We sell household gadgets online and want our own small round robot vacuum, for people in flats with hard floors. It should suck up dust, hair and crumbs, wipe behind itself and put out a little mist. Most buyers will be first-timers who don't want an app or a map: it starts, wanders, and finds its own way off walls and chair legs. This is a cheap product, so cost comes first wherever things compete. Plan on 200,000 a year.

It has to run under furniture with 70 mm of room. Keep the hard body within 280 mm across and the whole thing under 650 g dry. I'd like at least 0.15 m/s, an hour per charge, a 3.7 V battery, no more than 5 W running and about 400 Pa of suction. It should take 130 ml of dust and 20 ml of water, and both get emptied or filled without tools. For skirting boards and corners it should reach 15 mm beyond its own body. It charges at 5 V from the USB lead we already stock, which ends in a 3.5 × 1.35 mm barrel plug, centre positive. It must pass IEC 60335-2-2, with no finger getting at the fan, and the battery needs UN 38.3 papers so couriers will take it.

Parcels get thrown about, so the boxed robot should survive a 0.8 m drop. Returns hurt us more than anything: whatever wears out, battery included, should be changeable at home with an ordinary screwdriver. The factory is a general small-appliance plant with moulding, stamping, turning and assembly. Its usual suppliers do castings, springs, headed wire parts, rubber, foam, extrusions, motors and circuit boards.

# The design

**What an hour on 5 W allows**

At 3.7 V, 5 W is 1.35 A. I give the drive motor 0.35 A, the fan 0.6 A, the mister 0.3 A and a floor lamp 15 mA, about 1.27 A in all. One 18650 cell of 1,500 mAh weighs about 42 g and is a common size to buy with protection and papers. It gives 1.5 / 1.27 = 1.2 hours with mist running throughout, where a cheaper one of 1,200 mAh would stop after 57 minutes.

A freshly charged cell gives 4.2 V, and would push the whole to over 4.2 × 1.27 = 5.3 W. So the controller reads the cell's voltage and pulses motors and mister, holding them to the 1.25 × 3.7 = 4.6 W that they take at 3.7 V.

The cases that size the rest are steady rolling, pushing against a wall and a jammed drive.

**Getting off a wall without sensors**

Two separately driven wheels would steer better. They also need a second motor and gearbox, bump switches and a way to reverse, and all of that fits within 280 mm but not within a cheap product. I use one driven turret instead, 39 mm across, 85 mm ahead of the centre. It carries two 18 mm wheels and is driven through its own swivel axis. While the robot rolls, tyre grip keeps the turret straight. When the body is blocked, the tyres slip and the drive torque walks the turret round until it finds a free direction.

About half of 570 g, 2.8 N, rests on the turret. With rubber at a friction of 0.7, slip takes 2.8 × 0.7 × 9 mm = 17.6 N·mm on the axle. Through the 20:14 bevel pair that is 12.3 N·mm on the swivel axis. The greased 10 mm shoulder resists with about 2.8 N × 4.3 mm × 0.3 = 3.6 N·mm, so there is torque to spare.

A 130-size motor drives a single-start worm, a spur pair and the bevels, 57:1 in all. At 0.7 N·mm and 45% efficiency the axle gets 18 N·mm, and 95 N·mm at stall. The motor slows at a wall but keeps turning. At 10,500 rpm the wheels turn at 184 rpm, which is 0.17 m/s.

The motor's winding is a fast one, 16,000 rpm unloaded at 3.7 V. On a nearly empty cell at 3.0 V that falls to 13,000, the load takes off 2,500, and 10,500 rpm are left. A winding of 13,000 rpm at 3.7 V would manage only 0.13 m/s there. On a fuller cell the controller pulses the motor down to 3.0 V, which keeps it at 0.17 m/s and loads jammed teeth no harder.

**Brushes from the same motor**

Separate brush motors would add two motors, leads and fuses. Instead, two 24-tooth gears on top of the gearbox mesh, so they turn in opposite senses. Each drives a brush through a 1.5 mm round belt at 2:1, about 130 rpm. Both brushes sweep inward at the front, and a slipping belt protects the gears when hair winds up.

The brushes are 96 mm across, at 70 mm aside and 63 mm ahead. Their tips reach 142 mm from the centre at the front corners, 17 mm beyond the body. Straight out to the side they reach only 118 mm. Reaching 15 mm past the side from these centres would take a radius of 70 mm, and such a brush would run into the turret's wheels.

**Air through a flat body**

A 60 mm impeller at 9,000 rpm has a tip speed of 28 m/s, and 1.2 × 28² is about 950 Pa ideal, so 400 Pa is a fair aim. Standing upright, its spiral alone would be at least 72 mm tall, more than the whole height allowed. It lies flat behind the centre, with its motor sunk inside it.

The bin steps over the fan: its underside is at 16.5 mm in front and 33.5 mm behind. Air enters through a 52 × 5 mm nozzle, at about 4 m/s if the fan passes 1 l/s, and rises through a chimney in the bin. Below the chimney's lip there is about 100 ml in front and 50 ml over the fan. A felt disc filters the air before the inlet. The guard there leaves gaps of about 6 mm, against a 12 mm test finger.

A TPE scraper behind the nozzle stops what the air misses. Its lip is only 0.75 mm thick at the root, so it folds back and leaves the weight on the drive wheels.

**Water above a gearbox**

A pump and nozzle would be a third motor. A 16 mm perforated piezo disc on a sprung cotton wick needs 1 W and no moving parts. The tank sits at the front under a round cap, whose stopper grips a silicone grommet. The cap lies in a closed dish, so water spilt while filling runs into the tank. The shell squeezes the grommet and the disc's ring by 15% against the tank. The tank is two ABS mouldings welded ultrasonically.

**Wiping without lifting the wheels**

The felt cloth hangs on two hook patches, 0.6 mm clear of the floor at their middle. A foam strip presses only its rear edge: 120 × 4 mm at 2 kPa is about 1 N, taken mostly off the undriven rear wheels.

**Shapes that suit 200,000 a year**

Nearly every rigid piece is injection moulded. Skin and base are ABS, mostly 1.8 mm thick, with draft on the standing walls and screw posts cored out so the outside doesn't sink. The front takes most knocks, so its wall is a separate band held by four screws.

Gears are module 0.5, acetal always running against nylon. The stepped shafts are cold-headed steel, and each gear fixed to them is pressed to a shoulder or to the end of the shaft, with no gauge needed. Felt and foam are die-cut. Motors, cell, mist disc, belts, bristles and connectors are bought.

**Board and leads**

One board under the shell carries the button's switch, the charger and the transistors, with a resettable fuse for each motor. The barrel socket opens into a recess in the rear wall. Five leads run to the board, and no plug fits another's header. Those from the base have slack, so the shell can lie on its back behind the base while they are plugged in.

**Assembly and home repair**

The gearbox is built first, with its gears pressed on while the turret is still open below. Gearbox, brush pulleys, rear wheels, scraper and fan go into the base. Board and mister go into the shell. Ten screws from below then close shell and band.

The cell goes in after that, through a one-screw hatch, and has its own plug there. Foam above it and ribs below take up its play in height. Each brush comes off with one screw, and the drive wheels with two. The scraper comes out with three, reached through the bin's opening. Bin, filter and cloth need no tool.

The drive motor is shut in under a pressed-on gear, so it's sold as a whole gearbox with its leads and plug, held by three screws. Cloth tape holds those leads in the base's forks, as hot melt would be hard to get off at home; new tape comes with the gearbox.

**Check against the brief**

- Height and width: met, 59.5 mm of the 70 mm and 250 mm of the 280 mm allowed.
- Mass: met by estimate, 570 g dry against 650 g.
- Speed: met by calculation, 0.17 m/s against 0.15 m/s, from a full cell down to a nearly empty one at 3.0 V.
- Power: 4.7 W running, on assumed currents, and held there by the controller on a freshly charged cell; to be measured, with the floor sensors on.
- One hour: met on the same assumed currents, 1.2 hours with mist throughout. The 1,500 mAh cell costs more than one of 1,200 mAh.
- Suction, mist and getting off walls: to be tested.
- Water: met, about 22 ml where 20 ml is asked.
- Dust: met by volume, about 150 ml for the 130 ml wanted. Lying level, it begins to cover the filter at about 100 ml, so suction with a full bin is to be tested, and the filter must sit higher if it chokes.
- Reach: met at the front corners (17 mm), missed along a straight wall, where the bristles stop 7 mm inside the body's side. That strip is swept only when the robot turns. Brush offset plus radius must grow from 118 to 140 mm; the room beside turret, cell and the band's screw posts has to be worked out.
- Charging lead: met if the plug's grip is under 8.6 mm across, the width of the port. The lead is centre positive, so the board must take plus from the socket's centre pin; its layout has yet to show that.
- Finger guard: met by its gaps, about 6 mm for a 12 mm finger; the rest of IEC 60335-2-2 is to be tested.
- UN 38.3: to be shown by the cell's supplier.
- Boxed drop: to be tested.
- Home repair: met for brushes, tyres, scraper, filter, cloth and cell. Met too for belts, wick and fan, though it's a long job for a first-timer: ten shell screws, then none for the belts, four for the wick and six for the fan with its seat. Met for the drive motor only as a whole gearbox: after the ten shell screws the belts slip off, the tape is peeled from the leads and three more screws come out. Not met for the mist disc, which clogs in time: hot melt holds its leads in the shell's forks, and must give way to tape there too.
- Cost: not costed.

Weak spots still open: steering depends on tyre grip, so it needs trying on wet and polished floors. The stopper has a vent groove, so a full robot drips if turned over; it needs a vent that shuts, such as a slit in the grommet. If the wheels are held fast, the small bevel teeth are loaded close to their limit until the fuse trips. Their strength in moist nylon has to be worked out, and the teeth made wider if it falls short.

**Stairs stop the release**

Nothing senses stairs, and a falling robot can hurt someone. The turret can drive the robot any way, so floor sensors all round under the rim must stop the drive at an edge; their places have to be worked out. Unable to reverse, the robot then waits there to be lifted away. Neither they nor the brushes' longer reach along a wall are in the model that follows yet; both hold up its release.

design.py (build123d, millimetres) builds the pieces and their assembly, and ends with product, the parts list, where each made piece names the folder of its shop programs. Its other words: bodies: what moves as one, the first standing still; joins: how the copies of a body hold; joints: a tree, each at 0 in the pose drawn; after: joints that move first; holds_by: the pair that keeps a setting, or hand, or load; loose: taken away before the rest moves; couples: gears, screws, belts and cables; rolls: how it runs on the floor; springs: their two ends; cables: drawn only; order: each copy with the way it comes from, and how far; show: about six seconds of the product at work; comes_out: pulls right out; along: threaded on before the wire is fixed; in_place: wound, tied or threaded where it sits; limbs: a latch, tab or flap that bends as part of its piece; yearly: how many are made in a year; spec: the ratings, loads, sizes and flows of such a product; turn: leaves its place by turning; drives: what moves each axis. Part 1 of 3:

FILE: design.py
"""Round bump-and-go floor sweeper with blower, side brushes and mister. The front is -y."""

import functools
import math

from build123d import *


# ---------------------------------------------------------------- skin
BODY_R = 125
WALL = 1.8
DRAFT = 0.8
RIM_Z = 14  # lower edge of shell and band
CROWN_R = 2200  # the whole top is a flat dome
DECK_Z, WING_Z, CHANNEL_Z = 59.5, 57.3, 55.9  # apex of the deck's, the wings' and the channels' dome
CHANNEL_R = (105, 113.5)
FLANK_FOOT = (150, 33.5, 93.7)  # x, y and radius of the arc where the deck's bevel meets a wing
FLANK_TOP = (147.5, 38.5, 97.7)  # the same for its upper edge
DECK_R = 115  # the deck's front edge
BAND_R = 118  # inner edge of the front band
BAND_ANGLE, SEAM_ANGLE = 65, 66.2  # from the front: the band's end, the side wall's end
LEDGE_Z, LEDGE_R = 51.9, 122.4  # the band lies on this ledge
LID_R, LID_FRONT, LID_GAP = 96.7, -70.6, 0.35
LID_SEAT_Z = 52.5
BADGE = (0, -82.5)
BADGE_R, BADGE_GAP, BADGE_GROOVE, BEAD_H, NOTCH_R = 22.4, 0.5, 0.6, 0.4, 29  # the bead round the cap, and the groove outside it
CAP_R, CAP_GAP, CAP_T = 20.3, 0.4, 1.5
DISH_Z, DISH_WALL = 54.9, 1.4  # the closed dish under the cap
REAR_RECESS_W, REAR_RECESS_DEPTH = 56, 2.5  # in the rear wall, round the charging port
REAR_RECESS_Z = 22
BUTTON = (0, 80.8)
BUTTON_D, BUTTON_GAP, BUTTON_GROOVE = 12.6, 0.5, 1
BUTTON_PLAY = 0.5  # over its flange, and under its stops
SCOOP, SCOOP_R = (0, 84), 20
LATCH_X, LATCH_ANGLE = 50, 27  # lid's latches: two on its front edge, two on its rear arc
LATCH_W, LATCH_T, LATCH_Z, CATCH_Z, BARB = 8, 1.4, 43.5, 46.3, 0.4
LATCH_SLOTS = (13, 13, 2.6, 2.6)  # long for the front latches, which swing back and free as the lid is raised by its scoop

# ---------------------------------------------------------------- screws
SMALL, LARGE = 2.3, 2.6  # self-tapping screws
PILOT = {SMALL: 1.8, LARGE: 2.05}
CLEAR = {SMALL: 2.6, LARGE: 2.9}
BOSS = {SMALL: 4.7, LARGE: 5.4}
HEAD = {SMALL: (4.4, 1.9), LARGE: (4.9, 2.15)}
SHELL_POSTS = [(s * x, y) for x, y in ((52, -93), (113, -5), (54, 99)) for s in (1, -1)]
BAND_POST_R, BAND_POST_ANGLES = 118.3, (-59, -24, 24, 59)
POST_Z, POST_D, POST_BORE = 42, 9, 6.2  # the base's hollow posts

# ---------------------------------------------------------------- base
BASE_Z = 5  # ground clearance
FLOOR_Z = BASE_Z + WALL
BASE_FLAT_R, BASE_R, BASE_RIM_Z = 107, 122.9, 15.5
SLOT, SLOT_SIZE, LIP_Z, DUCT_Z = (0, -33.5), (52, 5), 3, 19.5  # suction nozzle: 1 l/s passes it at 4 m/s
SPRUE, SPRUE_D = (0, -5), 3.4
SCRAPER_Y, SCRAPER_L, SCRAPER_T, SCRAPER_Z = -27.2, 66, 1.2, 0.15  # its edge settles on the floor as tyres, axles and base give under the weight
SCRAPER_LIP_T = 0.75  # thin, so that it folds back and leaves the weight on the drive wheels
STRIP, STRIP_SIZE, STRIP_Z = (0, -23.7), (72, 10.6), 11.5  # clamp strip
STRIP_SCREWS = [(x, -22.8) for x in (-29, 0, 29)]
CELL, CELL_D, CELL_L, CELL_Z = (-82, 4), 18.4, 69, 16.3  # protected 18650 cell
PAD, PAD_SIZE, PAD_T = (CELL[0], CELL[1] - 9), (12, 36), 2  # foam over the cell, squeezed 30%
POCKET_SIZE, POCKET_Z = (CELL_D + 1.2, CELL_L + 1.4), CELL_Z + CELL_D / 2 + 0.7 * PAD_T
HATCH_SIZE, HATCH_T, HATCH_SCREW_Y, HATCH_EAR_Z = (23, 73.8), 1.6, 47, 8.4
TONGUES, TONGUE_W, TONGUE_L = (-7, 7), 3.6, 1.6
BAY, BAY_SIZE, BAY_Z = (CELL[0], CELL[1] + 24), (18, 20), 40.5  # room for a finger and the cell's plug, over the pocket
REAR_WHEELS, REAR_D, REAR_W = [(66, 68), (-66, 68)], 22, 7
GATE_NOTCH_W, GATE_NOTCH_DEPTH = 2, 0.5  # across a rear wheel's tread: the gate's stub lies in it
REAR_Z, REAR_AXLE_L, ARCH_W, ARCH_WALL = REAR_D / 2, 20, REAR_W + 2.2, 1.6
AXLE_SLOT_W, FINGER_X, FINGER_W, FINGER_T, FINGER_LIP = 2.4, 8.2, 2, 1.1, 0.15  # the fingers that keep a rear axle in
FINGER_LIP_Z = REAR_Z - 0.53
LAMP, LAMP_D, LAMP_SEAT_Z, LAMP_TOP_Z = (0, -53.5), 7.6, 8, 14.2  # floor lamp
CLOTH, CLOTH_SIZE, CLOTH_T = (0, 20), (125, 66), 2
PATCHES, PATCH_W, PATCH_T = [(49, 0), (-49, 0)], 25, 1.2
CLOTH_Z = BASE_Z - 2 * PATCH_T - CLOTH_T  # under the patches it clears the floor and can't lift the wheels; it slopes down to its rear edge
MOP_PAD, MOP_PAD_SIZE, MOP_PAD_T = (0, 48.5), (120, 4), 4  # open-cell PU foam of 2 kPa, squeezed 26%: 1 N on the cloth, taken off the rear wheels

# ---------------------------------------------------------------- drive
# The turret rides on the swivel shaft, which two bearings of the gearbox hold upright. The shaft turns the way the turret swings, so its
# friction helps. Only the greased shoulder resists: 3.6 N mm, against 12.3 from the pinion when the tyres slip.
TURRET, TURRET_R, TURRET_TOP_Z, TURRET_WALL = (0, -85), 19.6, 17.4, 1.3
WELL_R, SHOULDER_D, NECK_D, NECK_Z = 20.6, 10, 5.8, 22.2
TOWER_D, TOWER_BORE = 9, 6.6  # it stands clear round the neck, and its roof is the shaft's lower bearing
JOURNAL_D, SEAT_D, JOURNAL_PLAY, END_PLAY = 3.5, 2.5, 0.12, 0.2  # the shafts' thicker steps
TURRET_SCREWS = [(0, 13), (0, -13)]
CHEEK_X = 8.4  # the two walls that carry the axle
WHEEL_D, WHEEL_W, WHEEL_RIM_D, TRACK = 18, 4.8, 14, 26
LUGS, LUG_SIZE, LUG_H = 6, (2.4, 1.6), 0.6  # on the rim: they key the tyre round and across
AXLE_Z, AXLE_L, COLLAR_D, COLLAR_W = WHEEL_D / 2, 28.4, 3.6, 1
SHAFT_D, PRESS_BORE, MOTOR_BORE, SLIP_BORE, RUNNING_BORE = 2, 1.92, 1.95, 2.05, 2.2  # pressed on a knurl, or on a motor's smooth shaft
SEAT_BORE = SEAT_D - SHAFT_D + PRESS_BORE
THRUST_GAP = 0.05  # behind both bevel gears; their mesh pushes them against the turret
MODULE, PRESSURE_ANGLE, BACKLASH = 0.5, 20, 0.12
WORM_WHEEL_TEETH, PINION_TEETH, OUTPUT_TEETH, BEVEL_TEETH, CROWN_TEETH, PULLEY_TEETH = 20, 14, 28, 14, 20, 24
BEVEL_TOE, BEVEL_BACK = 0.68, 0.9  # the bevel teeth begin at that share of their cone, and run on so far behind their pitch circle, into a disc
WORM_D, WORM_L = 5, 10  # pitch diameter, single start
RATIO = WORM_WHEEL_TEETH * OUTPUT_TEETH / PINION_TEETH * CROWN_TEETH / BEVEL_TEETH  # 57 to 1
LAY_Y = -MODULE * (PINION_TEETH + OUTPUT_TEETH) / 2  # lay pin, worm and idler: from the swivel axis
WORM_Y = LAY_Y - (MODULE * WORM_WHEEL_TEETH + WORM_D) / 2
IDLER_X = -MODULE * PULLEY_TEETH
CASE_Z, CASE_WALL, WORM_Z, GEAR_ROOF_Z = 18.6, 1.4, 27.6, 31  # gearbox: underside, wall, split, roof
OUTPUT_Z, FACE_W, WEB_Z = 22.8, 3, 24.5
SWIVEL_SHAFT_Z, SWIVEL_TOP_Z = 12.3, 36.6
PINION_TOP_Z = TURRET_TOP_Z - TURRET_WALL - THRUST_GAP
CROWN_TOE_X, CROWN_END_X = BEVEL_TOE * MODULE * BEVEL_TEETH / 2, CHEEK_X - TURRET_WALL / 2 - 0.05 - THRUST_GAP
LAY_PIN_Z, LAY_PIN_L = 19.6, 12
CASE_SCREWS = [(19.5, 19.5), (-19.5, 19.5), (-19.5, -19.5)]
COVER_SCREWS = [(-11.4, -17), (24, -2.6)]
DRIVE_D, DRIVE_FLATS, DRIVE_L, DRIVE_BOSS, DRIVE_SHAFT_L = 20.1, 15.1, 25, 6.1, 9  # 130-size motor
DRIVE_X = 7.5  # its front face

# ---------------------------------------------------------------- brushes
BRUSHES = [(70, -63), (-70, -63)]
BRUSH_TURNS = (-6, 3)
BRUSH_R, HUB_R, TUFTS, TUFT_W = 48, 13.5, 4, 12
HUB_TOP_Z = 8.3
TUFT_D, TUFT_HOLE_D, TUFT_Z, TUFT_DEPTH = 2.6, 2.5, 5.3, 6
RECESS_R, RECESS_Z = (25, 17), 12
SPINDLE_D, HEX_AF, HEX_Z = 8, 5, 7.2
HEX_END_Z = HEX_Z + 0.5  # the hub seats on the spindle's shoulder, clear of the gate on the hexagon's end
BELT_D, BELT_Z, SMALL_PULLEY_D, LARGE_PULLEY_D = 1.5, 36.1, 9.6, 19.2
PULLEY_GEAR_Z, PULLEY_Z, PULLEY_TOP_Z = 32.6, 34.5, 37.7
KEEPER_D, KEEPER_Z = 7.4, PULLEY_TOP_Z + 0.8  # a post of the shell backs each spindle while its brush is screwed on
IDLER_PIN_Z, IDLER_PIN_L, IDLER_HEAD = 28.7, 7.8, (3.8, 0.9)

# ---------------------------------------------------------------- blower and dust bin
FAN = (0, 45)
IMPELLER_R, BLADES, IMPELLER_Z, BLADE_GAP = 30, 14, 15.8, 1.2
SPIRAL = ((95, 32.5), (390, 44))  # angle and radius at the tongue and at the outlet
OUTLET_W, OUTLET_Y, VOLUTE_Z, VOLUTE_WALL = 32, 109, 27.5, 1.6
VENTS, VENT_SIZE = [(x, 101) for x in (-11.25, -3.75, 3.75, 11.25)], (5, 11)
VOLUTE_SCREWS = [(-31.5, 71.5), (-31.5, 13.5), (34, 11), (40, 79)]
WIRE_SLOT, WIRE_SLOT_W = (-36.6, 45), 3.2  # the fan motor's leads cross the spiral wall here
FAN_D, FAN_L, FAN_BOSS, FAN_SHAFT_L, FAN_SCREW_X = 24.4, 12.3, 6, 8, 8.5  # 300-size motor
FAN_Z, SEAT_Z, SEAT_R, SEAT_WALL = 22, 11.6, 30.5, 1.4  # its front face and its seat
SEAT_SCREWS, SEAT_SCREW_Z, SEAT_BOSS_Z = [(0, 22), (0, -22)], 7.2, 8.6  # from below, so that the impeller is pressed on first
INLET_R, INLET_Z, ROOF_R, ROOF_Z = 18.5, 35, 28.6, 30.1  # the roof rises from the wall's top to the inlet
COVER_T, GASKET_R, GASKET_T = 1.4, (20, 23.2), 3  # open-cell PU foam of 2 kPa round the inlet: 0.8 N, where the rear latches hold 5
BIN, BIN_SIZE, BIN_CORNER, BIN_WALL = (0, 10.8), (90, 118.8), 10, 1.4  # 250 ml, of which 150 lie below the chimney's lip
BIN_Z, BIN_STEP_Y, BIN_STEP_Z, CHIMNEY_Z = 16.5, 2.8, 33.5, 45
GRIP_W, GRIP_Y, GRIP_Z = 36, 9, 55.5  # a tab at the bin's centre of weight lifts it, and shields the filter
GASKET_Z = BIN_STEP_Z - 2 * GASKET_T / 3  # the bin squeezes it by a third
FILTER_D, FILTER_T, FILTER_Z = 43.2, 2, 37.8

# ---------------------------------------------------------------- mister
TANK_SIZE, TANK_CORNER, TANK_WALL, TANK_Z, TANK_TOP_Z = (82, 38), 14, 1.4, 38.4, 49  # holds 22 ml
TANK_FACE_Z = TANK_TOP_Z + TANK_WALL
TANK_SCREWS = [(21, -22.7), (-21, -22.7), (28, 22.5), (-28, 22.5)]
DIRECTOR_W, DIRECTOR_H = 0.7, 0.4  # the ridge on the tank's rim that melts in the ultrasonic weld
TANK_RIM_Z = TANK_TOP_Z - DIRECTOR_H  # the ridge is drawn unmelted; the weld draws the rim up to the top
NOZZLE_R, NOZZLE_ANGLE, NOZZLE_SIZE = 21.8, -20, (2.4, 6)  # a gap in the bead: the mist rises through it, and a fingernail lifts the cap there
DISC_D, DISC_T, SEAL_D, SEAL_H = 16, 0.6, 19.6, 3
DISC_Z, CLAMP_Z = TANK_FACE_Z + (SEAL_H - DISC_T) / 2, TANK_FACE_Z + 0.85 * SEAL_H  # the shell squeezes the disc's ring and the grommet by 15%
FILLER, FILLER_D, GROMMET_D = (0, 0.2), 16, 19.2  # on the cap's axis, which leans with the deck
SPIGOT_D, SPIGOT_L, SPIGOT_GRIP = 13, 7.2, 0.2  # the grommet's bead holds the cap with about 6 N, whichever way it is turned
BEAD_Z = TANK_FACE_Z + 0.7 * SEAL_H
WICK_D, WICK_Z = 8, 43.2
SPRING_D, SPRING_WIRE, SPRING_FREE = 7, 0.3, 6.5
SPRING_L = WICK_Z - TANK_Z - TANK_WALL
FOOT_D, FOOT_T = 6, 4  # soft felt inside the spring lifts the last water to the wick

# ---------------------------------------------------------------- board
BOARD_W, BOARD_Y, BOARD_CHAMFER, BOARD_T, BOARD_TOP_Z = 60, (71.5, 118.3), 8, 1.6, 44
BOARD_Z = BOARD_TOP_Z - BOARD_T
BOARD_SCREWS = [(15, 77), (-15, 77), (-11, 111)]
SWITCH_W, SWITCH_H, SWITCH_HEAD, SWITCH_TRAVEL = 12, 7.3, 3.8, 0.3  # tactile switch 12 x 12 x 7.3
SWITCH_LEGS = [(x, y) for x in (-6.25, 6.25) for y in (-2.5, 2.5)]
JACK, JACK_FRONT, JACK_AXIS, JACK_HOLE_D = (0, 108.5), 10.8, 3.6, 8.6  # barrel socket 3.5 x 1.35
JACK_TABS = [(0, 0, 0), (0, 5, 0), (-3.3, 2.5, 90)]
# No plug fits another's header. Pins, pitch, width, length beyond the pins, height of the header, height with its plug, pin, lead:
SERIES = {
    "Drive": (2, 2, 4.5, 3.9, 6, 8, 0.5, 1.2),  # JST PH
    "Mist": (2, 1.25, 3.2, 3, 4.2, 5.7, 0.3, 0.9),  # Molex PicoBlade
    "Lamp": (2, 1.5, 3.5, 3, 4.5, 5.6, 0.45, 0.9),  # JST ZH
    "Fan": (2, 2.5, 5.8, 4.9, 7, 9.8, 0.64, 1.2),  # JST XH
    "Cell": (3, 2, 4.5, 3.9, 6, 8, 0.5, 1.2),  # JST PH
}
SOCKETS = {"Drive": (25, 84), "Mist": (25, 93), "Lamp": (25, 102), "Fan": (-25, 98), "Cell": (-25, 87)}  # under the board
WIRE_D = 1.2
DRIVE_FORKS, LAMP_FORK, MIST_FORKS = [(55, 0, 9), (41.5, -80, 24)], (50, 40, 9), [(61, -20, 47.5), (61, -58, 47.5)]  # where leads are held

UP = (Align.CENTER, Align.CENTER, Align.MIN)
DOWN = (Align.CENTER, Align.CENTER, Align.MAX)
CUT = Mode.SUBTRACT


# ================================================================ features
def polar(r, angle):
    return r * math.cos(math.radians(angle)), r * math.sin(math.radians(angle))


def shifted(points, by):
    return [(x + by[0], y + by[1]) for x, y in points]


def dome(apex, r):
    """Height of a dome of the top at radius r."""
    return apex - CROWN_R + math.sqrt(CROWN_R**2 - r**2)


def wall_r(z):
    """Outer radius of the side wall at height z."""
    return BODY_R - (z - RIM_Z) * math.tan(math.radians(DRAFT))


BAND_POSTS = [polar(BAND_POST_R, a - 90) for a in BAND_POST_ANGLES]
NOZZLE = polar(NOZZLE_R, NOZZLE_ANGLE)  # from the badge's middle
NOZZLE_AT, FILLER_AT = shifted([NOZZLE, FILLER], BADGE)


def outline(*points, plane=Plane.XY, round_off=()):
    """A closed sketch through the points. A pair of points is an arc through the first to the second; round_off lists (corner, radius)."""
    edges, here = [], points[0]
    for step in (*points[1:], points[0]):
        if isinstance(step[0], tuple):
            edges.append(Edge.make_three_point_arc(here, *step))
            here = step[1]
        elif math.dist(here, step) > 1e-6:
            edges.append(Edge.make_line(here, step))
            here = step
    with BuildSketch(plane) as sketch:
        add(Face(Wire(edges)))
        for corner, radius in round_off:
            fillet(sketch.vertices().sort_by_distance((*corner, 0))[0], radius)
    return sketch.sketch


def rectangle(size, at=(0, 0), corner=0, grow=0, turn=0):
    with BuildSketch() as sketch:
        with Locations(at):
            if corner:
                RectangleRounded(size[0] + 2 * grow, size[1] + 2 * grow, corner + grow, rotation=turn)
            else:
                Rectangle(size[0] + 2 * grow, size[1] + 2 * grow, rotation=turn)
    return sketch.sketch


def turned(*points, at=(0, 0), round_off=(), mode=Mode.ADD):
    """Revolves a profile of (radius, z) about the upright through at."""
    revolve(outline(*points, plane=Plane.XZ, round_off=round_off).moved(Pos(*at)), Axis((*at, 0), (0, 0, 1)), mode=mode)


def prism(sketch, z0, z1, draft=DRAFT, mode=Mode.ADD):
    """Extrudes a sketch from z0 to z1, up or down, narrowing by the draft."""
    solids = []
    for face in sketch.faces():
        solid = Solid.extrude(face, (0, 0, abs(z1 - z0)))
        if draft:
            solid = solid.draft([f for f in solid.faces() if abs(f.normal_at().Z) < 0.5], Plane.XY, draft)
        solids.append((solid if z1 > z0 else solid.mirror(Plane.XY)).moved(Pos(0, 0, z0)))
    add(solids, mode=mode)


def post(d, z0, z1, at=((0, 0),), draft=DRAFT, mode=Mode.ADD):
    """Round posts or holes, d across at z0 and narrowing by the draft toward z1."""
    high = abs(z1 - z0)
    radii = (d / 2, d / 2 - high * math.tan(math.radians(draft)))
    with Locations(*[(x, y, min(z0, z1)) for x, y in at]):
        if draft:
            Cone(*radii[:: 1 if z1 > z0 else -1], high, align=UP, mode=mode)
        else:
            Cylinder(d / 2, high, align=UP, mode=mode)


def bore(d, z0, z1, at=((0, 0),), lead=0):
    """Plain holes from z0 to z1, with a lead-in at z0."""
    post(d, z0, z1, at, 0, CUT)
    if lead:
        post(d + 2 * lead, z0, z0 + math.copysign(1.5 * lead, z1 - z0), at, 45, CUT)


def pilots(screw, z0, z1, at=((0, 0),)):
    """Cored holes for self-tapping screws, with a lead-in at z0."""
    post(PILOT[screw] + 0.05, z0, z1, at, 0.55, CUT)
    post(PILOT[screw] + 0.65, z0, z0 + math.copysign(0.45, z1 - z0), at, 45, CUT)


def ribs(lines, thick, z0, z1, mode=Mode.ADD):
    """Straight ribs along lines (from, to), rooted at z0."""
    with BuildSketch() as plan:
        for a, b in lines:
            with Locations(((a[0] + b[0]) / 2, (a[1] + b[1]) / 2)):
                Rectangle(math.dist(a, b), thick, rotation=math.degrees(math.atan2(b[1] - a[1], b[0] - a[0])))
    prism(plan.sketch, z0, z1, 0.6 if abs(z1 - z0) > 3 else 0, mode)


def fork(at, root):
    """A slotted rib, rooted at that height, in which hot melt holds two leads that run along y. Cloth tape holds the drive motor's: it peels off."""
    x, y, z = at
    way = math.copysign(1, z - root)
    ribs([((x - 3, y), (x + 3, y))], 1.5, root, z + 2.4 * way)
    prism(rectangle((2 * WIRE_D + 0.4, 3), (x, y)), z + 2.5 * way, z - 0.8 * way, 2, CUT)


def rays(r0, r1, angles, at=(0, 0)):
    return [shifted([polar(r0, a), polar(r1, a)], at) for a in angles]


def eared(sketch, ears):
    """The sketch with round-ended ears: (root, tip, width)."""
    with BuildSketch() as plate:
        add(sketch)
        for a, b, width in ears:
            with Locations(((a[0] + b[0]) / 2, (a[1] + b[1]) / 2)):
                SlotCenterToCenter(math.dist(a, b), width, rotation=math.degrees(math.atan2(b[1] - a[1], b[0] - a[0])))
    return plate.sketch


def disc(r, at=(0, 0)):
    with BuildSketch() as sketch:
        with Locations(at):
            Circle(r)
    return sketch.sketch


# ================================================================ skin
def dome_arc(apex, r0, r1):
    return ((r0 + r1) / 2, dome(apex, (r0 + r1) / 2)), (r1, dome(apex, r1))


def flank_ring(share, grow, drop):
    """A section of the deck's bevel: share 0 is its foot on the wing, 1 its edge on the deck."""
    x, y, r = (a + (b - a) * share for a, b in zip(FLANK_FOOT, FLANK_TOP))
    apex = WING_Z + (DECK_Z - WING_Z) * share - drop
    middle = (x, y, apex - (x * x + y * y + r * r) / (2 * CROWN_R))
    return Face(Wire.make_circle(r + grow, Plane(middle, x_dir=(CROWN_R, 0, -x), z_dir=(x, y, CROWN_R))))


def wing_hollows(inset):
    """What the two wings, with their channels and rims, take off the deck's dome."""
    wing, channel = WING_Z - inset, CHANNEL_Z - inset
    r0, r1 = CHANNEL_R[0] - 0.7 * inset, CHANNEL_R[1] + 0.7 * inset
    edge = wall_r(dome(WING_Z, BODY_R)) - inset
    with BuildPart() as hollow:
        turned((20, dome(wing, 20)), dome_arc(wing, 20, r0 - 0.6), (r0 + 0.6, dome(channel, r0 + 0.6)), (r1 - 0.6, dome(channel, r1 - 0.6)),
               (r1 + 0.6, dome(wing, r1 + 0.6)), dome_arc(wing, r1 + 0.6, edge - 0.7), ((edge - 0.2, dome(wing, edge) - 0.2), (edge + 0.15, dome(wing, edge) - 0.9)),
               (edge + 5, dome(wing, edge) - 0.9), (edge + 5, 70), (20, 70))
        bevel = Solid.make_loft([flank_ring(share, 0.8 * inset, inset).outer_wire() for share in (-1.3, 2.6)], ruled=True)
        add([bevel, bevel.mirror(Plane.YZ)], mode=Mode.INTERSECT)
    return hollow.part


@functools.cache
def skin(inset=0):
    """The body under the deck, the wings and the side wall; with an inset, the room inside them."""
    apex, low = DECK_Z - inset, RIM_Z - bool(inset)
    edge = wall_r(dome(DECK_Z, BODY_R)) - inset
    with BuildPart() as body:
        turned((0, apex), dome_arc(apex, 0, edge), (wall_r(low) - inset, low), (0, low), round_off=[((edge, dome(apex, edge)), 0.8)])
        add(wing_hollows(inset), mode=CUT)
    return body.part


def front_sector(angle):
    corner = polar(2 * BODY_R, angle - 90)
    return outline((0, 0), (-corner[0], corner[1]), (-corner[0], -2 * BODY_R), (corner[0], -2 * BODY_R), corner)


def band_bed(inset):
    """What the front band's place takes off the body: the deck's rounded step, a ledge and a set-back wall."""
    step, ledge, z = DECK_R - inset, LEDGE_R - inset, LEDGE_Z - inset
    top = dome(DECK_Z - inset, step)
    shoulder = (step - 0.4, top + 0.2) if inset else ((step - 0.9, top - 0.2), (step - 0.4, top - 1.1))
    with BuildPart() as bed:
        turned((step - 1.9, top + 0.2), shoulder, (step, z), (ledge, z), (ledge + 0.5, 10), (140, 10), (140, 70), (step - 1.9, 70))
        prism(front_sector(SEAM_ANGLE + 0.45 * inset), 60, 10, 0.6, Mode.INTERSECT)
    return bed.part


def rear_recess(inset):
    """What the recess in the rear wall takes off the body."""
    low, half = REAR_RECESS_Z - inset, REAR_RECESS_W / 2 + inset
    top = dome(DECK_Z - inset, BODY_R - REAR_RECESS_DEPTH)
    foot, edge = (wall_r(z) - REAR_RECESS_DEPTH - inset for z in (low, top))
    y = math.sqrt((BODY_R - REAR_RECESS_DEPTH) ** 2 - (REAR_RECESS_W / 2) ** 2) - 0.3 * inset
    with BuildPart() as recess:
        turned((edge - 1, top + 0.15), ((edge - 0.3, top - 0.15), (edge, top - 0.9)), (foot, low), (140, low), (140, 70), (edge - 1, 70))
        prism(outline((half - 5, y - 5), (half + 15, y + 15), (-half - 15, y + 15), (5 - half, y - 5)), 60, 10, 0.6, Mode.INTERSECT)
    return recess.part


def deck_plane(at):
    """The plane that touches the deck over a point of the centre line."""
    return Plane((0, 0, dome(DECK_Z, at[1])), x_dir=(1, 0, 0), z_dir=(0, at[1], CROWN_R))


BADGE_PLACE = Pos(*BADGE) * deck_plane(BADGE).location


def nozzle_outline(grow=0):
    return rectangle(NOZZLE_SIZE, NOZZLE_AT, 0.5, grow, NOZZLE_ANGLE)


def badge_dish():
    """The bead, and the dish that the cap lies in: what is spilt there runs into the tank."""
    bore_r, edge = CAP_R + CAP_GAP, BADGE_R + BADGE_GAP
    inner = bore_r + 0.15
    groove = outline((0, -BADGE_GROOVE), (edge - 0.1, -BADGE_GROOVE), (edge + 0.3, 1), (0, 1), plane=Plane.XZ)
    bead = outline((inner, -1), (inner + 0.02, -0.4), (((inner + BADGE_R) / 2, BEAD_H - 0.05), (BADGE_R - 0.02, -0.4)), (BADGE_R, -1), plane=Plane.XZ)
    with BuildPart() as seats:  # under the cap
        prism(nozzle_outline(0.9), DISH_Z - 0.5, DISH_Z + 0.8, 0)  # a kerb keeps spills off the disc
        post(2 * bore_r + 1, DISH_Z - 1, 60, [BADGE], 0, Mode.INTERSECT)
        ribs(rays(bore_r - 4, bore_r + 0.5, range(45, 360, 90), BADGE), 1.2, DISH_Z - 0.5, DISH_Z + 2.4)
        split(bisect_by=Plane(BADGE_PLACE).offset(-CAP_T), keep=Keep.BOTTOM)
    post(2 * bore_r + 0.1, 60, DISH_Z, [BADGE], 0.6, CUT)
    for profile, mode in ((groove, CUT), (bead, Mode.ADD)):
        add(Solid.revolve(profile.face(), 360, Axis.Z).moved(BADGE_PLACE), mode=mode)
    add(seats.part)
    bore(FILLER_D, CLAMP_Z, DISH_Z, [FILLER_AT], 0.3)
    prism(nozzle_outline(), CLAMP_Z, 60, 0, CUT)


def lid_outline(grow=0):
    x, y, r = FLANK_FOOT
    with BuildSketch() as lid:
        Circle(LID_R + grow)
        with Locations((x, y), (-x, y)):
            Circle(r + 0.15 - grow, mode=CUT)
        with Locations((0, LID_FRONT - grow)):
            Rectangle(300, 50, align=(Align.CENTER, Align.MAX), mode=CUT)
        with Locations(BADGE):
            Circle(NOTCH_R - grow, mode=CUT)
        fillet([v for v in lid.vertices() if abs(v.X) > 5], max(1 + grow / 2, 0.6))
    return lid.sketch


LATCHES = [Location((s * LATCH_X, LID_FRONT, 0), -90) for s in (1, -1)] + [Location((*polar(LID_R, 90 + s * LATCH_ANGLE), 0), 90 + s * LATCH_ANGLE) for s in (1, -1)]


def scoop(grow, mode):
    """The finger scoop behind the lid."""
    floor, r = LID_SEAT_Z - grow, SCOOP_R + grow
    turned((0, floor), (r - 8 - grow / 2, floor), ((r - 3.4, floor + 1.4), (r + 0.4, 58)), (r + 0.4, 62), (0, 62), at=SCOOP, mode=mode)


def make_top_shell():
    seat = LID_SEAT_Z - WALL
    with BuildPart() as shell:
        add(skin())
        add([band_bed(0), rear_recess(0)], mode=CUT)
        with BuildPart(mode=CUT):  # the room inside, less all that hangs into it
            add(skin(WALL))
            add([band_bed(WALL), rear_recess(WALL)], mode=CUT)
            prism(lid_outline(LID_GAP + WALL + 0.1), 60, seat, mode=CUT)
            scoop(WALL, CUT)
            post(2 * (CAP_R + CAP_GAP + WALL), 60, DISH_Z - DISH_WALL, [BADGE], mode=CUT)
            prism(nozzle_outline(DISH_WALL), 60, DISH_Z - DISH_WALL, mode=CUT)
            post(GROMMET_D - 0.4, DISH_Z, CLAMP_Z, [FILLER_AT], 0, CUT)  # it bears on the grommet's flange
            turned((6.4, 60), (6.6, CLAMP_Z), (DISC_D / 2 - 0.2, CLAMP_Z), (DISC_D / 2, 60), at=NOZZLE_AT, mode=CUT)  # it seals on the mist disc's ring
            post(KEEPER_D, LID_SEAT_Z, KEEPER_Z, BRUSHES, 0.6, CUT)
            post(BOSS[LARGE] + 0.5, 60, POST_Z, SHELL_POSTS, 0.6, CUT)
            post(BOSS[SMALL] + 0.3, 60, BOARD_TOP_Z, BOARD_SCREWS, 0.6, CUT)
            post(BOSS[SMALL] + 0.2, 60, TANK_FACE_Z, shifted(TANK_SCREWS, BADGE), 0.6, CUT)
            for place in LATCHES:
                prism(rectangle((1.4, LATCH_W + 2), (LID_GAP + 0.65, 0)).moved(place), LID_SEAT_Z, CATCH_Z, 0.6, CUT)
            ribs(rays(119, 123.6, (-14, 12, 36, 72, 108, 144, 168, 194)), 1.3, 55, 24, CUT)
        with BuildPart(mode=CUT):  # the band is the wall at the front; a lip stays behind each seam
            turned((118, 10), (130, 10), (130, LEDGE_Z - WALL), (118, LEDGE_Z - WALL))
            prism(front_sector(BAND_ANGLE - 2.4), 10, 60, 0.6, Mode.INTERSECT)
        post(2 * (wall_r(10) - WALL), 10, BASE_RIM_Z + 0.3, mode=CUT)  # room for the base's rim
        for angle in BAND_POST_ANGLES:
            prism(rectangle((12, 5.9), polar(BAND_POST_R + 3.05, angle - 90), 2.9, turn=angle - 90), 45, LEDGE_Z + 0.01, 0, CUT)
        prism(lid_outline(LID_GAP + 0.1), 60, LID_SEAT_Z, mode=CUT)
        scoop(0, CUT)
        prism(rectangle(BIN_SIZE, BIN, BIN_CORNER, 0.25), seat - 1, LID_SEAT_Z + 1, 0, CUT)
        for place, long in zip(LATCHES, LATCH_SLOTS):
            prism(rectangle((long, LATCH_W + 1), (LID_GAP - 0.05 - long / 2, 0)).moved(place), seat - 1, LID_SEAT_Z + 0.01, 0, CUT)
        for at in MIST_FORKS:
            fork(at, seat)
        bore(BUTTON_D + 0.9, seat - 1, LID_SEAT_Z + 1, [BUTTON])
        badge_dish()
        post(KEEPER_D - 2.7, KEEPER_Z, seat, BRUSHES, 0.6, CUT)
        post(BOSS[SMALL] + 0.1, LID_SEAT_Z, TANK_FACE_Z + 6, shifted(TANK_SCREWS[2:], BADGE), 0.6)  # these two stand up into the lid's hollow
        for at in SHELL_POSTS:  # cored up to the skin, which would sink over a solid boss
            pilots(LARGE, POST_Z, dome(CHANNEL_Z if abs(at[0]) > LID_R else DECK_Z, math.hypot(*at)) - WALL, [at])
        for at in BOARD_SCREWS:
            pilots(SMALL, BOARD_TOP_Z, dome(DECK_Z, at[1]) - WALL if at[1] > LID_R else LID_SEAT_Z - 1.5, [at])
        pilots(SMALL, TANK_FACE_Z, TANK_FACE_Z + 5.2, shifted(TANK_SCREWS, BADGE))
        with Locations(Location((JACK[0], BODY_R - REAR_RECESS_DEPTH, BOARD_TOP_Z + JACK_AXIS), (90, 0, 0))):
            Cylinder(JACK_HOLE_D / 2, 7, mode=CUT)  # charging port
    return shell.part


def make_front_band():
    edge = wall_r(dome(WING_Z, BODY_R))
    inner, outer = (BAND_R + 0.1, dome(WING_Z, BAND_R)), (edge, dome(WING_Z, edge))
    with BuildPart() as band:
        turned((BAND_R, LEDGE_Z), inner, outer, (BODY_R, RIM_Z), (BODY_R - WALL, RIM_Z), (wall_r(LEDGE_Z) - WALL, LEDGE_Z), round_off=[(inner, 1), (outer, 0.8)])
        prism(front_sector(BAND_ANGLE + 0.1), RIM_Z - 1, 60, 0.6, Mode.INTERSECT)
        post(BOSS[LARGE] + 0.1, LEDGE_Z, POST_Z, BAND_POSTS, 0.6)
        pilots(LARGE, POST_Z, LEDGE_Z - 1.4, BAND_POSTS)
    return band.part


def latch():
    """A spring arm under the lid's rim, its outer face at x = 0"""
    root, tip = LID_SEAT_Z + 0.3, LID_GAP + BARB
    side = outline((0.06, root), (0.14, CATCH_Z + 0.15), (tip, CATCH_Z - 0.5), (tip, CATCH_Z - 0.9), (-0.1, LATCH_Z), (0.2 - LATCH_T, LATCH_Z), (0.06 - LATCH_T, root), plane=Plane.XZ)
    with BuildPart() as arm:
        extrude(side, LATCH_W, both=True)
        prism(rectangle((8, LATCH_W - 0.1)), root, LATCH_Z, 0.6, Mode.INTERSECT)
    return arm.part


def lid_notches():
    """Slits that free the latches, and a notch for the finger"""
    slits = [rectangle((4, 1.3), (-0.5, s * (LATCH_W + 1.3) / 2)).moved(place) for place in LATCHES for s in (1, -1)]
    return [*slits, rectangle((18, 8), (0, LID_R))]


def make_lid():
    with BuildPart() as lid:
        add(skin())
        prism(lid_outline(), LID_SEAT_Z, 61, mode=Mode.INTERSECT)
        with BuildPart(mode=CUT):  # hollow underneath
            add(skin(WALL))
            prism(lid_outline(-LATCH_T), LID_SEAT_Z - 1, 61, mode=Mode.INTERSECT)
        with BuildPart(mode=CUT):
            for notch in lid_notches():
                prism(notch, LID_SEAT_Z - 1, 60, 0)
            add(skin(WALL), mode=Mode.INTERSECT)
        add([latch().moved(place) for place in LATCHES])
        with BuildPart():  # a rib all round shuts the dust bin and holds it down
            prism(rectangle(BIN_SIZE, BIN, BIN_CORNER, 1.6), 59, LID_SEAT_Z + BIN_WALL, 0.6)
            prism(rectangle(BIN_SIZE, BIN, BIN_CORNER, 0.1), LID_SEAT_Z, 60, 0.6, CUT)
            add(skin(WALL / 2), mode=Mode.INTERSECT)
        bore(BUTTON_D + 2 * BUTTON_GAP, 50, 61, [BUTTON])
    return lid.part


def make_badge_cap():
    """The tank's stopper; its top lies on z = 0."""
    r = SPIGOT_D / 2
    with BuildPart() as cap:
        turned((0, 0), (CAP_R - 0.05, 0), (CAP_R, -CAP_T), (r + 0.05, -CAP_T), (r - 0.01, 0.8 - SPIGOT_L), (r - 0.5, -SPIGOT_L), (r - 1.1, -SPIGOT_L), (r - 1.16, -CAP_T), (0, -CAP_T),
               round_off=[((CAP_R - 0.05, 0), 0.35)])
        prism(rectangle((2, 1), (r + 0.55, 0)), -SPIGOT_L, -CAP_T, 0.6, CUT)  # a groove past the bead vents the tank
    return cap.part


def make_button():
    top, foot = deck_plane(BUTTON), BOARD_TOP_Z + SWITCH_H - 2.4
    with BuildPart() as button:
        post(BUTTON_D + 0.1, foot, 62, draft=0.6)
        split(bisect_by=top, keep=Keep.BOTTOM)
        fillet(button.faces().sort_by(Axis.Z)[-1].edges(), 0.4)
        post(BUTTON_D + 3.6, foot, LID_SEAT_Z - WALL - BUTTON_PLAY, draft=0)  # flange under the shell
        ribs([((s * (SWITCH_W / 2 + 1.1), -1.2), (s * (SWITCH_W / 2 + 1.1), 1.2)) for s in (1, -1)], 1.5, foot, BOARD_TOP_Z + BUTTON_PLAY)  # stops that spare the switch
        post(BUTTON_D - 2.5, foot, top.origin.Z - 2, draft=0.6, mode=CUT)
        prism(rectangle((SWITCH_HEAD + 2.4, SWITCH_HEAD + 2.4), corner=1.2), top.origin.Z - 1.5, foot, 0.6)  # socket for the switch's square head
        prism(rectangle((SWITCH_HEAD - 0.04, SWITCH_HEAD - 0.04)), foot, BOARD_TOP_Z + SWITCH_H, 0, CUT)
        post(3, BOARD_TOP_Z + SWITCH_H, top.origin.Z - 2, draft=0.6, mode=CUT)
        with Locations(top * Pos(0, -BUTTON_D / 4 - 0.5, 0)):
            Box(1, BUTTON_D / 2 + 1, 1, mode=CUT)  # the groove that a finger finds it by
        r = BUTTON_D / 2 - BUTTON_GROOVE
        rim = outline((r, -0.5), (r + 2, -0.5), (r + 2, 0.5), (r - 0.2, 0.5), plane=Plane.XZ)
        add(Solid.revolve(rim.face(), 280, Axis.Z).moved(top.location * Rot(0, 0, -50)), mode=CUT)  # and the open ring round that
    return button.part


# ================================================================ base
def spiral(angle, grow):
    (a0, r0), (a1, r1) = SPIRAL
    return shifted([polar(r0 + (r1 - r0) * (angle - a0) / (a1 - a0) + grow, angle)], FAN)[0]


def volute(grow=0):
    """The blower's spiral and its duct to the rear, inside the wall."""
    start, end = SPIRAL[0][0], SPIRAL[1][0]
    tongue = spiral(start + 2.4 * grow, grow)
    arcs = [(spiral(a - 49, grow), spiral(a, grow)) for a in (end - 196, end - 98, end)]
    side, back = OUTLET_W / 2 + 0.8 * grow, OUTLET_Y + grow
    return outline(tongue, *arcs, (side, back), (-side - 0.6 * grow, back), round_off=[((side, back), 2 + grow / 2), ((-side, back), 2 + grow / 2)])


def slot_outline(grow=0):
    return rectangle(SLOT_SIZE, SLOT, 2.2, grow)


def wheel_arch(at, grow, mode):
    """The dome over a rear wheel."""
    r, z = REAR_D / 2 + 1.3 + grow, REAR_Z
    side = outline((-r - 0.2, BASE_Z - 1), (-r, z + 0.3), ((0, z + r), (r, z + 0.3)), (r + 0.2, BASE_Z - 1), plane=Plane.YZ)
    with BuildPart() as arch:
        extrude(side, REAR_W, both=True)
        prism(rectangle((ARCH_W, 2 * r + 4), grow=grow), BASE_Z - 1, 30, mode=Mode.INTERSECT)
    add(arch.part.moved(Pos(*at)), mode=mode)


def axle_slot(at, half):
    """The round-topped slot, open below, in which a rear axle bears on its wheel's dome."""
    r, mouth = SHAFT_D / 2, AXLE_SLOT_W / 2
    side = outline((-mouth, BASE_Z), (-mouth, FLOOR_Z), (-r, REAR_Z), ((0, REAR_Z + r), (r, REAR_Z)), (mouth, FLOOR_Z), (mouth, BASE_Z), plane=Plane.YZ)
    return Solid.extrude(side.face().moved(Pos(at[0] - half, at[1])), (2 * half, 0, 0))


def axle_fingers():
    """Two fingers that stand free on the floor; the axle snaps up past their lips, whose upper side the core forms."""
    r, mouth, top = SHAFT_D / 2, AXLE_SLOT_W / 2, REAR_Z + 0.6
    neck, lip = r - FINGER_LIP, FINGER_LIP_Z
    side = outline((mouth, FLOOR_Z), (mouth - 0.1, lip - 1.4), (neck, lip - 0.4), (neck, lip), (r + 0.05, REAR_Z - 0.2), (r + 0.1, top), (r + 1, top), (mouth + FINGER_T, FLOOR_Z), plane=Plane.YZ)
    with BuildPart() as pair:
        extrude(side, FINGER_W, both=True)
        mirror(about=Plane.XZ)
        prism(rectangle((FINGER_W, 8)), FLOOR_Z, top, 0.6, Mode.INTERSECT)
    return pair.part


def hatch_outline(grow=0):
    return eared(rectangle(HATCH_SIZE, CELL, 2.5, grow), [((CELL[0], HATCH_SCREW_Y - 9), (CELL[0], HATCH_SCREW_Y), 9 + 2 * grow)])


def make_base():
    slope_z = RIM_Z - 0.4
    posts, case_posts = SHELL_POSTS + BAND_POSTS, shifted(CASE_SCREWS, TURRET)
    pocket_front = CELL[1] - POCKET_SIZE[1] / 2
    hatch_screw, seat_screws = [(CELL[0], HATCH_SCREW_Y)], shifted(SEAT_SCREWS, FAN)
    with BuildPart() as base:
        post(2 * BODY_R, BASE_Z, BASE_RIM_Z, draft=0)
        turned((0, FLOOR_Z), (BASE_FLAT_R - 0.45, FLOOR_Z), (BASE_R - WALL, slope_z + 1.05), (BASE_R - WALL, 20), (0, 20),
               round_off=[((BASE_FLAT_R - 0.45, FLOOR_Z), 10)], mode=CUT)
        # what stands on the floor
        post(POST_D, BASE_Z, POST_Z + 1, posts, 0.6)
        ribs(rays(BASE_R - 12, BASE_R - 1, (-14, 12, 36, 76, 104, 144, 168, 194, 256, 270, 284)), 1.1, BASE_Z + 1, BASE_RIM_Z - 0.5)
        for at in BRUSHES:
            turned((0, BASE_Z), (RECESS_R[0] + 2.7, BASE_Z), (RECESS_R[1] + 0.7, RECESS_Z + WALL), (0, RECESS_Z + WALL), at=at)
            ribs(rays(5, 11, (30, 150, 270), at), 1.2, RECESS_Z + 1, 24)
        post(SPINDLE_D + 3.6, RECESS_Z + 1, PULLEY_Z, BRUSHES, 0.55)
        post(2 * (WELL_R + 1.8), BASE_Z, CASE_Z, [TURRET], 0.6)
        post(BOSS[SMALL] + 0.3, BASE_Z, CASE_Z, case_posts, 0.6)
        post(LAMP_D + 3.2, BASE_Z, LAMP_SEAT_Z, [LAMP], 0)
        prism(slot_outline(1.5), BASE_Z, DUCT_Z, 0.6)
        post(BOSS[SMALL], BASE_Z, STRIP_Z, STRIP_SCREWS, 0.6)
        post(HEAD[SMALL][0] + 3.6, BASE_Z, SEAT_BOSS_Z, seat_screws, 0)
        with BuildPart():  # the blower's wall
            prism(volute(VOLUTE_WALL + 0.2), BASE_Z, VOLUTE_Z, 0.55)
            prism(volute(), VOLUTE_Z, BASE_Z, 0.55, CUT)
            prism(rectangle((8, WIRE_SLOT_W + 0.4), WIRE_SLOT), VOLUTE_Z, FLOOR_Z, 0.55, CUT)
        post(7.2, BASE_Z, VOLUTE_Z - 6, VOLUTE_SCREWS, 0.55)
        post(BOSS[SMALL] + 0.1, BASE_Z, VOLUTE_Z, VOLUTE_SCREWS, 0.55)
        ribs(zip(VOLUTE_SCREWS, volute_roots()), 1.3, BASE_Z + 1, VOLUTE_Z - 6.5)
        for at in (*DRIVE_FORKS, LAMP_FORK):
            fork(at, FLOOR_Z)
        prism(hatch_outline(1.6), BASE_Z, BASE_Z + HATCH_T + 1.5, 0)
        prism(rectangle(POCKET_SIZE, CELL, 1, 1.8), BASE_Z, POCKET_Z + 1.6, 0.6)
        prism(rectangle(BAY_SIZE, BAY, 1, 1.5), POCKET_Z, BAY_Z + 1.5, 0.6)
        post(11.6, BASE_Z, HATCH_EAR_Z + 1.4, hatch_screw, 0.6)
        post(BOSS[SMALL], BASE_Z, HATCH_EAR_Z + 7.5, hatch_screw, 0.6)
        for at in REAR_WHEELS:
            wheel_arch(at, ARCH_WALL, Mode.ADD)
            ribs([shifted([(s * (REAR_AXLE_L / 2 + 0.85), y) for y in (-2, 2)], at) for s in (1, -1)], 1.3, FLOOR_Z, REAR_Z + 1.2)  # stops at the axle's ends
        turned((0, BASE_Z), (BASE_FLAT_R, BASE_Z), (BASE_R, slope_z), (BASE_R, 50), (0, 50), round_off=[((BASE_FLAT_R, BASE_Z), 12)], mode=Mode.INTERSECT)
        prism(slot_outline(1.5), BASE_Z, LIP_Z, 3)  # the nozzle's lip
        post(SPRUE_D, BASE_Z, LIP_Z, [SPRUE], 3)  # the sprue is cut off level with it
        # what opens to the underside
        post(POST_BORE, BASE_Z, POST_Z - WALL, posts, 0.6, CUT)
        post(4.4, BASE_Z, VOLUTE_Z - 7.5, VOLUTE_SCREWS, 0.6, CUT)
        bore(CLEAR[LARGE], POST_Z - WALL, POST_Z, posts)
        bore(BOSS[LARGE] + 0.3, POST_Z + 1, POST_Z, posts, 0.3)
        for at in BRUSHES:
            turned((0, BASE_Z - 1), (RECESS_R[0] + 1.15, BASE_Z - 1), (RECESS_R[1], RECESS_Z), (0, RECESS_Z), at=at, mode=CUT)
        post(SPINDLE_D + 0.25, PULLEY_Z, RECESS_Z, BRUSHES, 0.55, CUT)
        post(SPINDLE_D + 0.85, PULLEY_Z, PULLEY_Z - 0.5, BRUSHES, 45, CUT)
        post(2 * WELL_R + 0.3, BASE_Z, CASE_Z, [TURRET], 0.6, CUT)
        bore(LAMP_D + 0.15, LAMP_SEAT_Z, BASE_Z, [LAMP], 0.3)
        prism(slot_outline(), LIP_Z, DUCT_Z, 0.6, CUT)
        prism(rectangle((SCRAPER_L, SCRAPER_T), (0, SCRAPER_Y), grow=0.1), BASE_Z, FLOOR_Z, 0, CUT)
        for at in VENTS:
            prism(rectangle(VENT_SIZE, at, 1), BASE_Z - 1, FLOOR_Z + 1, 0, CUT)
        prism(hatch_outline(0.2), BASE_Z, BASE_Z + HATCH_T, 0, CUT)
        prism(rectangle(POCKET_SIZE, CELL, 1, 0.2), BASE_Z, POCKET_Z, 0.6, CUT)
        prism(rectangle(BAY_SIZE, BAY, 1), POCKET_Z, BAY_Z, 0.6, CUT)
        prism(rectangle((6, 1.6), BAY, 0.5), BAY_Z, BAY_Z + 2, 0, CUT)  # the pins of the cell's header pass
        bore(HEAD[SMALL][0] + 0.8, BASE_Z, SEAT_SCREW_Z, seat_screws)
        bore(CLEAR[SMALL], SEAT_SCREW_Z, SEAT_BOSS_Z, seat_screws)
        for x in TONGUES:  # windows for the hatch's tongues
            prism(rectangle((TONGUE_W + 0.8, 3.4), (CELL[0] + x, pocket_front - 0.2)), BASE_Z, FLOOR_Z + 1.8, 0, CUT)
            prism(rectangle((TONGUE_W + 0.8, 5), (CELL[0] + x, pocket_front - 3)), FLOOR_Z, FLOOR_Z + 1.8, 0, CUT)
        bore(8.6, BASE_Z, HATCH_EAR_Z, hatch_screw)
        pilots(SMALL, HATCH_EAR_Z, HATCH_EAR_Z + 6, hatch_screw)
        fingers = axle_fingers()
        for at in REAR_WHEELS:
            wheel_arch(at, 0, CUT)
            add(axle_slot(at, REAR_AXLE_L / 2 + 0.2), mode=CUT)
            add([fingers.moved(Pos(at[0] + s * FINGER_X, at[1])) for s in (1, -1)])
        # pilots
        pilots(SMALL, CASE_Z, FLOOR_Z + 1, case_posts)
        pilots(SMALL, STRIP_Z, FLOOR_Z - 0.5, STRIP_SCREWS)
        pilots(SMALL, VOLUTE_Z, VOLUTE_Z - 6, VOLUTE_SCREWS)
    return base.part


def volute_roots():
    """The points in the blower's wall that lie nearest to its four screws."""
    wall = volute(VOLUTE_WALL / 2).wire()
    return [tuple(wall.closest_points((*at, 0))[0])[:2] for at in VOLUTE_SCREWS]

def make_battery_hatch():
    top, front = BASE_Z + HATCH_T, CELL[1] - HATCH_SIZE[1] / 2
    screw = [(CELL[0], HATCH_SCREW_Y)]
    with BuildPart() as hatch:
        prism(hatch_outline(), BASE_Z, top, 0)
        post(8.2, top, HATCH_EAR_Z, screw, 0)
        bore(HEAD[SMALL][0] + 0.8, BASE_Z, HATCH_EAR_Z - 1.4, screw)
        bore(CLEAR[SMALL], BASE_Z, HATCH_EAR_Z, screw)
        tongue = outline((front + 1.3, top), (front + 1.3, top + 1.5), (front - TONGUE_L, top + 1.5), (front - TONGUE_L, FLOOR_Z + 0.25),
                         (front - 0.4, FLOOR_Z), (front, FLOOR_Z), (front, top), plane=Plane.YZ)
        for x in TONGUES:
            extrude(tongue.moved(Pos(CELL[0] + x, 0)), TONGUE_W / 2, both=True)
        ribs([shifted([(-7, y), (7, y)], CELL) for y in (-20, 20)], 1, top, CELL_Z - CELL_D / 2)  # they hold the cell up
    return hatch.part


def make_cell_pad():
    with BuildPart() as pad:
        prism(rectangle(PAD_SIZE, corner=1), 0, PAD_T, 0)
    return pad.part


def make_scraper():
    with BuildPart() as scraper:
        prism(rectangle(STRIP_SIZE, STRIP, 1.5), FLOOR_Z, FLOOR_Z + SCRAPER_T, 0)
        prism(rectangle((SCRAPER_L, SCRAPER_LIP_T), (0, SCRAPER_Y)), FLOOR_Z, SCRAPER_Z, 0.6)
        bore(BOSS[SMALL] + 0.1, FLOOR_Z, STRIP_Z, STRIP_SCREWS)
    return scraper.part


def make_scraper_clamp():
    foot = FLOOR_Z + 0.88 * SCRAPER_T  # its rim squeezes the scraper's flange
    with BuildPart() as clamp:
        prism(rectangle(STRIP_SIZE, STRIP, 1.5), foot, STRIP_Z + 1.4)
        prism(rectangle(STRIP_SIZE, STRIP, 1.5, -1.2), foot, STRIP_Z, mode=CUT)
        bore(CLEAR[SMALL], STRIP_Z, STRIP_Z + 2, STRIP_SCREWS)
    return clamp.part


def make_rear_wheel():
    r, half = REAR_D / 2, REAR_W / 2
    side = [(RUNNING_BORE / 2, half + 0.7), (2.4, half + 0.7), (2.5, 0.8), (r - 1.7, 0.8), (r - 1.6, half), (r - 0.4, half)]
    with BuildPart() as wheel:
        turned(*side, ((r, 0), (r - 0.4, -half)), *[(x, -z) for x, z in side[-2::-1]])
        post(RUNNING_BORE + 0.5, half + 0.7, half + 0.3, draft=45, mode=CUT)
        prism(rectangle((2 * GATE_NOTCH_DEPTH, GATE_NOTCH_W), (r, 0), 0.2), -half, half, 0, CUT)
    return wheel.part


def make_lamp_window():
    with BuildPart() as window:
        r = LAMP_D / 2
        turned((0, BASE_Z), (r - 0.3, BASE_Z), (r, BASE_Z + 0.9), (r, LAMP_SEAT_Z), (r + 1, LAMP_SEAT_Z), (r + 1, LAMP_SEAT_Z + 1.2), (r, LAMP_SEAT_Z + 1.2), (r - 0.1, LAMP_TOP_Z), (0, LAMP_TOP_Z))
        post(5.16, LAMP_TOP_Z, BASE_Z + 1.2, draft=0.6, mode=CUT)  # a 5 mm lamp is glued in
        post(5.6, LAMP_TOP_Z, LAMP_TOP_Z - 0.45, draft=45, mode=CUT)
    return window.part


def make_cloth():
    with BuildPart() as cloth:
        prism(rectangle(CLOTH_SIZE, corner=1), 0, CLOTH_T, 0)
    return cloth.part


def make_mop_pad():
    with BuildPart() as pad:
        prism(rectangle(MOP_PAD_SIZE, corner=1), 0, MOP_PAD_T, 0)
    return pad.part


def make_patch():
    with BuildPart() as patch:
        Box(PATCH_W, PATCH_W, PATCH_T, align=UP)
    return patch.part


# ================================================================ gears
def flank(teeth):
    """Radius and half angle of an involute tooth at its root, its base circle, its pitch circle and its tip."""
    pitch, alpha = MODULE * teeth / 2, math.radians(PRESSURE_ANGLE)
    base, root = pitch * math.cos(alpha), pitch - 1.25 * MODULE

    def half(r):
        angle = math.acos(min(base / r, 1))
        return math.degrees((math.pi * MODULE - BACKLASH) / (4 * pitch) + math.tan(alpha) - alpha - math.tan(angle) + angle)

    return [(r, half(r)) for r in (root, max(base, root + 0.05), pitch, pitch + MODULE)]


def toothed(teeth, rows):
    """The outline of a wheel with a tooth on +x, from the four rows of its flank."""
    steps = []
    for k in range(teeth):
        rise, fall = ([polar(r, k * 360 / teeth + side * a) for r, a in rows] for side in (-1, 1))
        steps += [rise[0], rise[1], (rise[2], rise[3]), fall[3], (fall[2], fall[1]), fall[0]]
    return outline(*steps)


def spur(teeth, z0, z1):
    prism(toothed(teeth, flank(teeth)), z0, z1, 0)


def bevel(teeth, mate):
    """Straight bevel teeth on a disc; their cone has its apex at the origin."""
    cone, heel = math.atan2(teeth, mate), MODULE * mate / 2
    pitch, back = MODULE * teeth / 2, MODULE * teeth / 2 / math.cos(cone)
    slopes = [((pitch + (r - back) * math.cos(cone)) / (heel - (r - back) * math.sin(cone)), a / math.cos(cone)) for r, a in flank(teeth / math.cos(cone))]
    rim, end = 2 * pitch + 1.6 * MODULE, heel + BEVEL_BACK
    loft([toothed(teeth, [(z * slope, a) for slope, a in slopes]).moved(Pos(0, 0, z)) for z in (BEVEL_TOE * heel, end)], ruled=True)
    post(rim, 0, end, draft=0, mode=Mode.INTERSECT)
    post(rim, end, end + 0.9, draft=0)


def make_worm():
    lead, tip, root = math.pi * MODULE, WORM_D / 2 + 0.9 * MODULE, WORM_D / 2 - 1.2 * MODULE
    half = lambda r: (lead + BACKLASH) / 4 + (r - WORM_D / 2) * math.tan(math.radians(PRESSURE_ANGLE))
    section = outline((root, -half(root)), (tip + 0.1, -half(tip + 0.1)), (tip + 0.1, half(tip + 0.1)), (root, half(root)), plane=Plane.XZ)
    groove = Solid.sweep(section.face(), Edge.make_helix(lead, lead, WORM_D / 2), is_frenet=True)
    with BuildPart() as worm:
        Cylinder(tip, WORM_L, rotation=(0, 0, 45))
        for turn in range(-4, 4):
            add(groove.moved(Pos(0, 0, turn * lead)), mode=CUT)
        bore(MOTOR_BORE, WORM_L / 2, DRIVE_X - DRIVE_SHAFT_L, lead=0.2)  # blind: it stops on the shaft's end
    return worm.part


def make_worm_wheel():
    """Worm wheel and lay pinion in one, free on the lay pin."""
    with BuildPart() as wheel:
        spur(WORM_WHEEL_TEETH, WORM_Z - FACE_W / 2, WORM_Z + FACE_W / 2)
        spur(PINION_TEETH, OUTPUT_Z - 0.4, WORM_Z - FACE_W / 2)
        bore(RUNNING_BORE, OUTPUT_Z - 0.4, GEAR_ROOF_Z, lead=0.2)
    return wheel.part


def make_output_gear():
    top, hollow = OUTPUT_Z + FACE_W, TOWER_D + 0.6
    with BuildPart() as gear:
        spur(OUTPUT_TEETH, OUTPUT_Z, top)
        bore(hollow, OUTPUT_Z, WEB_Z)  # room for the case's tower
        post(SEAT_D + 2.6, top, top + 3, draft=0)
        bore(SEAT_BORE, WEB_Z, GEAR_ROOF_Z, lead=0.2)
    return gear.part


def make_bevel_pinion():
    heel, end = MODULE * CROWN_TEETH / 2, PINION_TOP_Z - AXLE_Z
    with BuildPart() as pinion:
        bevel(BEVEL_TEETH, CROWN_TEETH)
        post(JOURNAL_D + 2.5, heel + BEVEL_BACK, end, draft=0)
        bore(PRESS_BORE, end, 0, lead=0.25)
    return pinion.part


def make_crown_wheel():
    with BuildPart() as crown:
        bevel(CROWN_TEETH, BEVEL_TEETH)
        post(SEAT_D + 2.5, MODULE * BEVEL_TEETH / 2, CROWN_END_X, draft=0)
        bore(SEAT_BORE, CROWN_TOE_X, CROWN_END_X, lead=0.2)
    return crown.part


def belt_groove(d):
    """A round-bottomed groove for the belt, on pitch diameter d."""
    r, half = d / 2, 0.55 * BELT_D
    turned((r + 2, BELT_Z - half - 0.2), (r + 0.05, BELT_Z - half), ((r - BELT_D / 2, BELT_Z), (r + 0.05, BELT_Z + half)), (r + 2, BELT_Z + half + 0.2), mode=CUT)


def pulley_gear():
    spur(PULLEY_TEETH, PULLEY_GEAR_Z, PULLEY_Z + 0.2)
    post(SMALL_PULLEY_D + 1.1, PULLEY_Z, PULLEY_TOP_Z, draft=0)
    belt_groove(SMALL_PULLEY_D)
    turned((2.2, PULLEY_GEAR_Z), (2.3, PULLEY_GEAR_Z + 1), (4.2, PULLEY_GEAR_Z + 1), (4.3, PULLEY_GEAR_Z), mode=CUT)


def make_pulley_gear():
    with BuildPart() as gear:
        pulley_gear()
        bore(PRESS_BORE, PULLEY_GEAR_Z, SWIVEL_TOP_Z, lead=0.25)  # blind: it stops on the shaft's end
    return gear.part


def make_idler_gear():
    with BuildPart() as gear:
        pulley_gear()
        bore(5.4, PULLEY_TOP_Z, PULLEY_TOP_Z - 1.4)
        bore(RUNNING_BORE, PULLEY_GEAR_Z, PULLEY_TOP_Z, lead=0.25)
    return gear.part


def rod(length, d=SHAFT_D):
    with BuildPart() as pin:
        Cylinder(d / 2, length, align=UP)
        chamfer(pin.edges().filter_by(GeomType.CIRCLE), 0.2)
    return pin.part


def stepped(start, *steps):
    """The profile (radius, z) of a shaft from its steps (diameter, end). Its ends are chamfered, and so are the small steps, which gears pass over."""
    profile, z = [(0, start), (steps[0][0] / 2 - 0.2, start)], start + 0.2
    for (d, end), (after, _) in zip(steps, (*steps[1:], (steps[-1][0] - 0.4, 0))):
        cone = (d - after) / 2 if 0 < d - after <= 0.5 else 0
        profile += [(d / 2, z), (d / 2, end - cone)]
        z = end
    return [*profile, (after / 2, z), (0, z)]


# Each gear passes clear over the knurls before its own, and stops on a shoulder or on the shaft's end.
SWIVEL_PROFILE = stepped(SWIVEL_SHAFT_Z, (SHAFT_D, PINION_TOP_Z), (JOURNAL_D, WEB_Z), (SEAT_D, PULLEY_GEAR_Z - 0.1), (SHAFT_D, SWIVEL_TOP_Z))
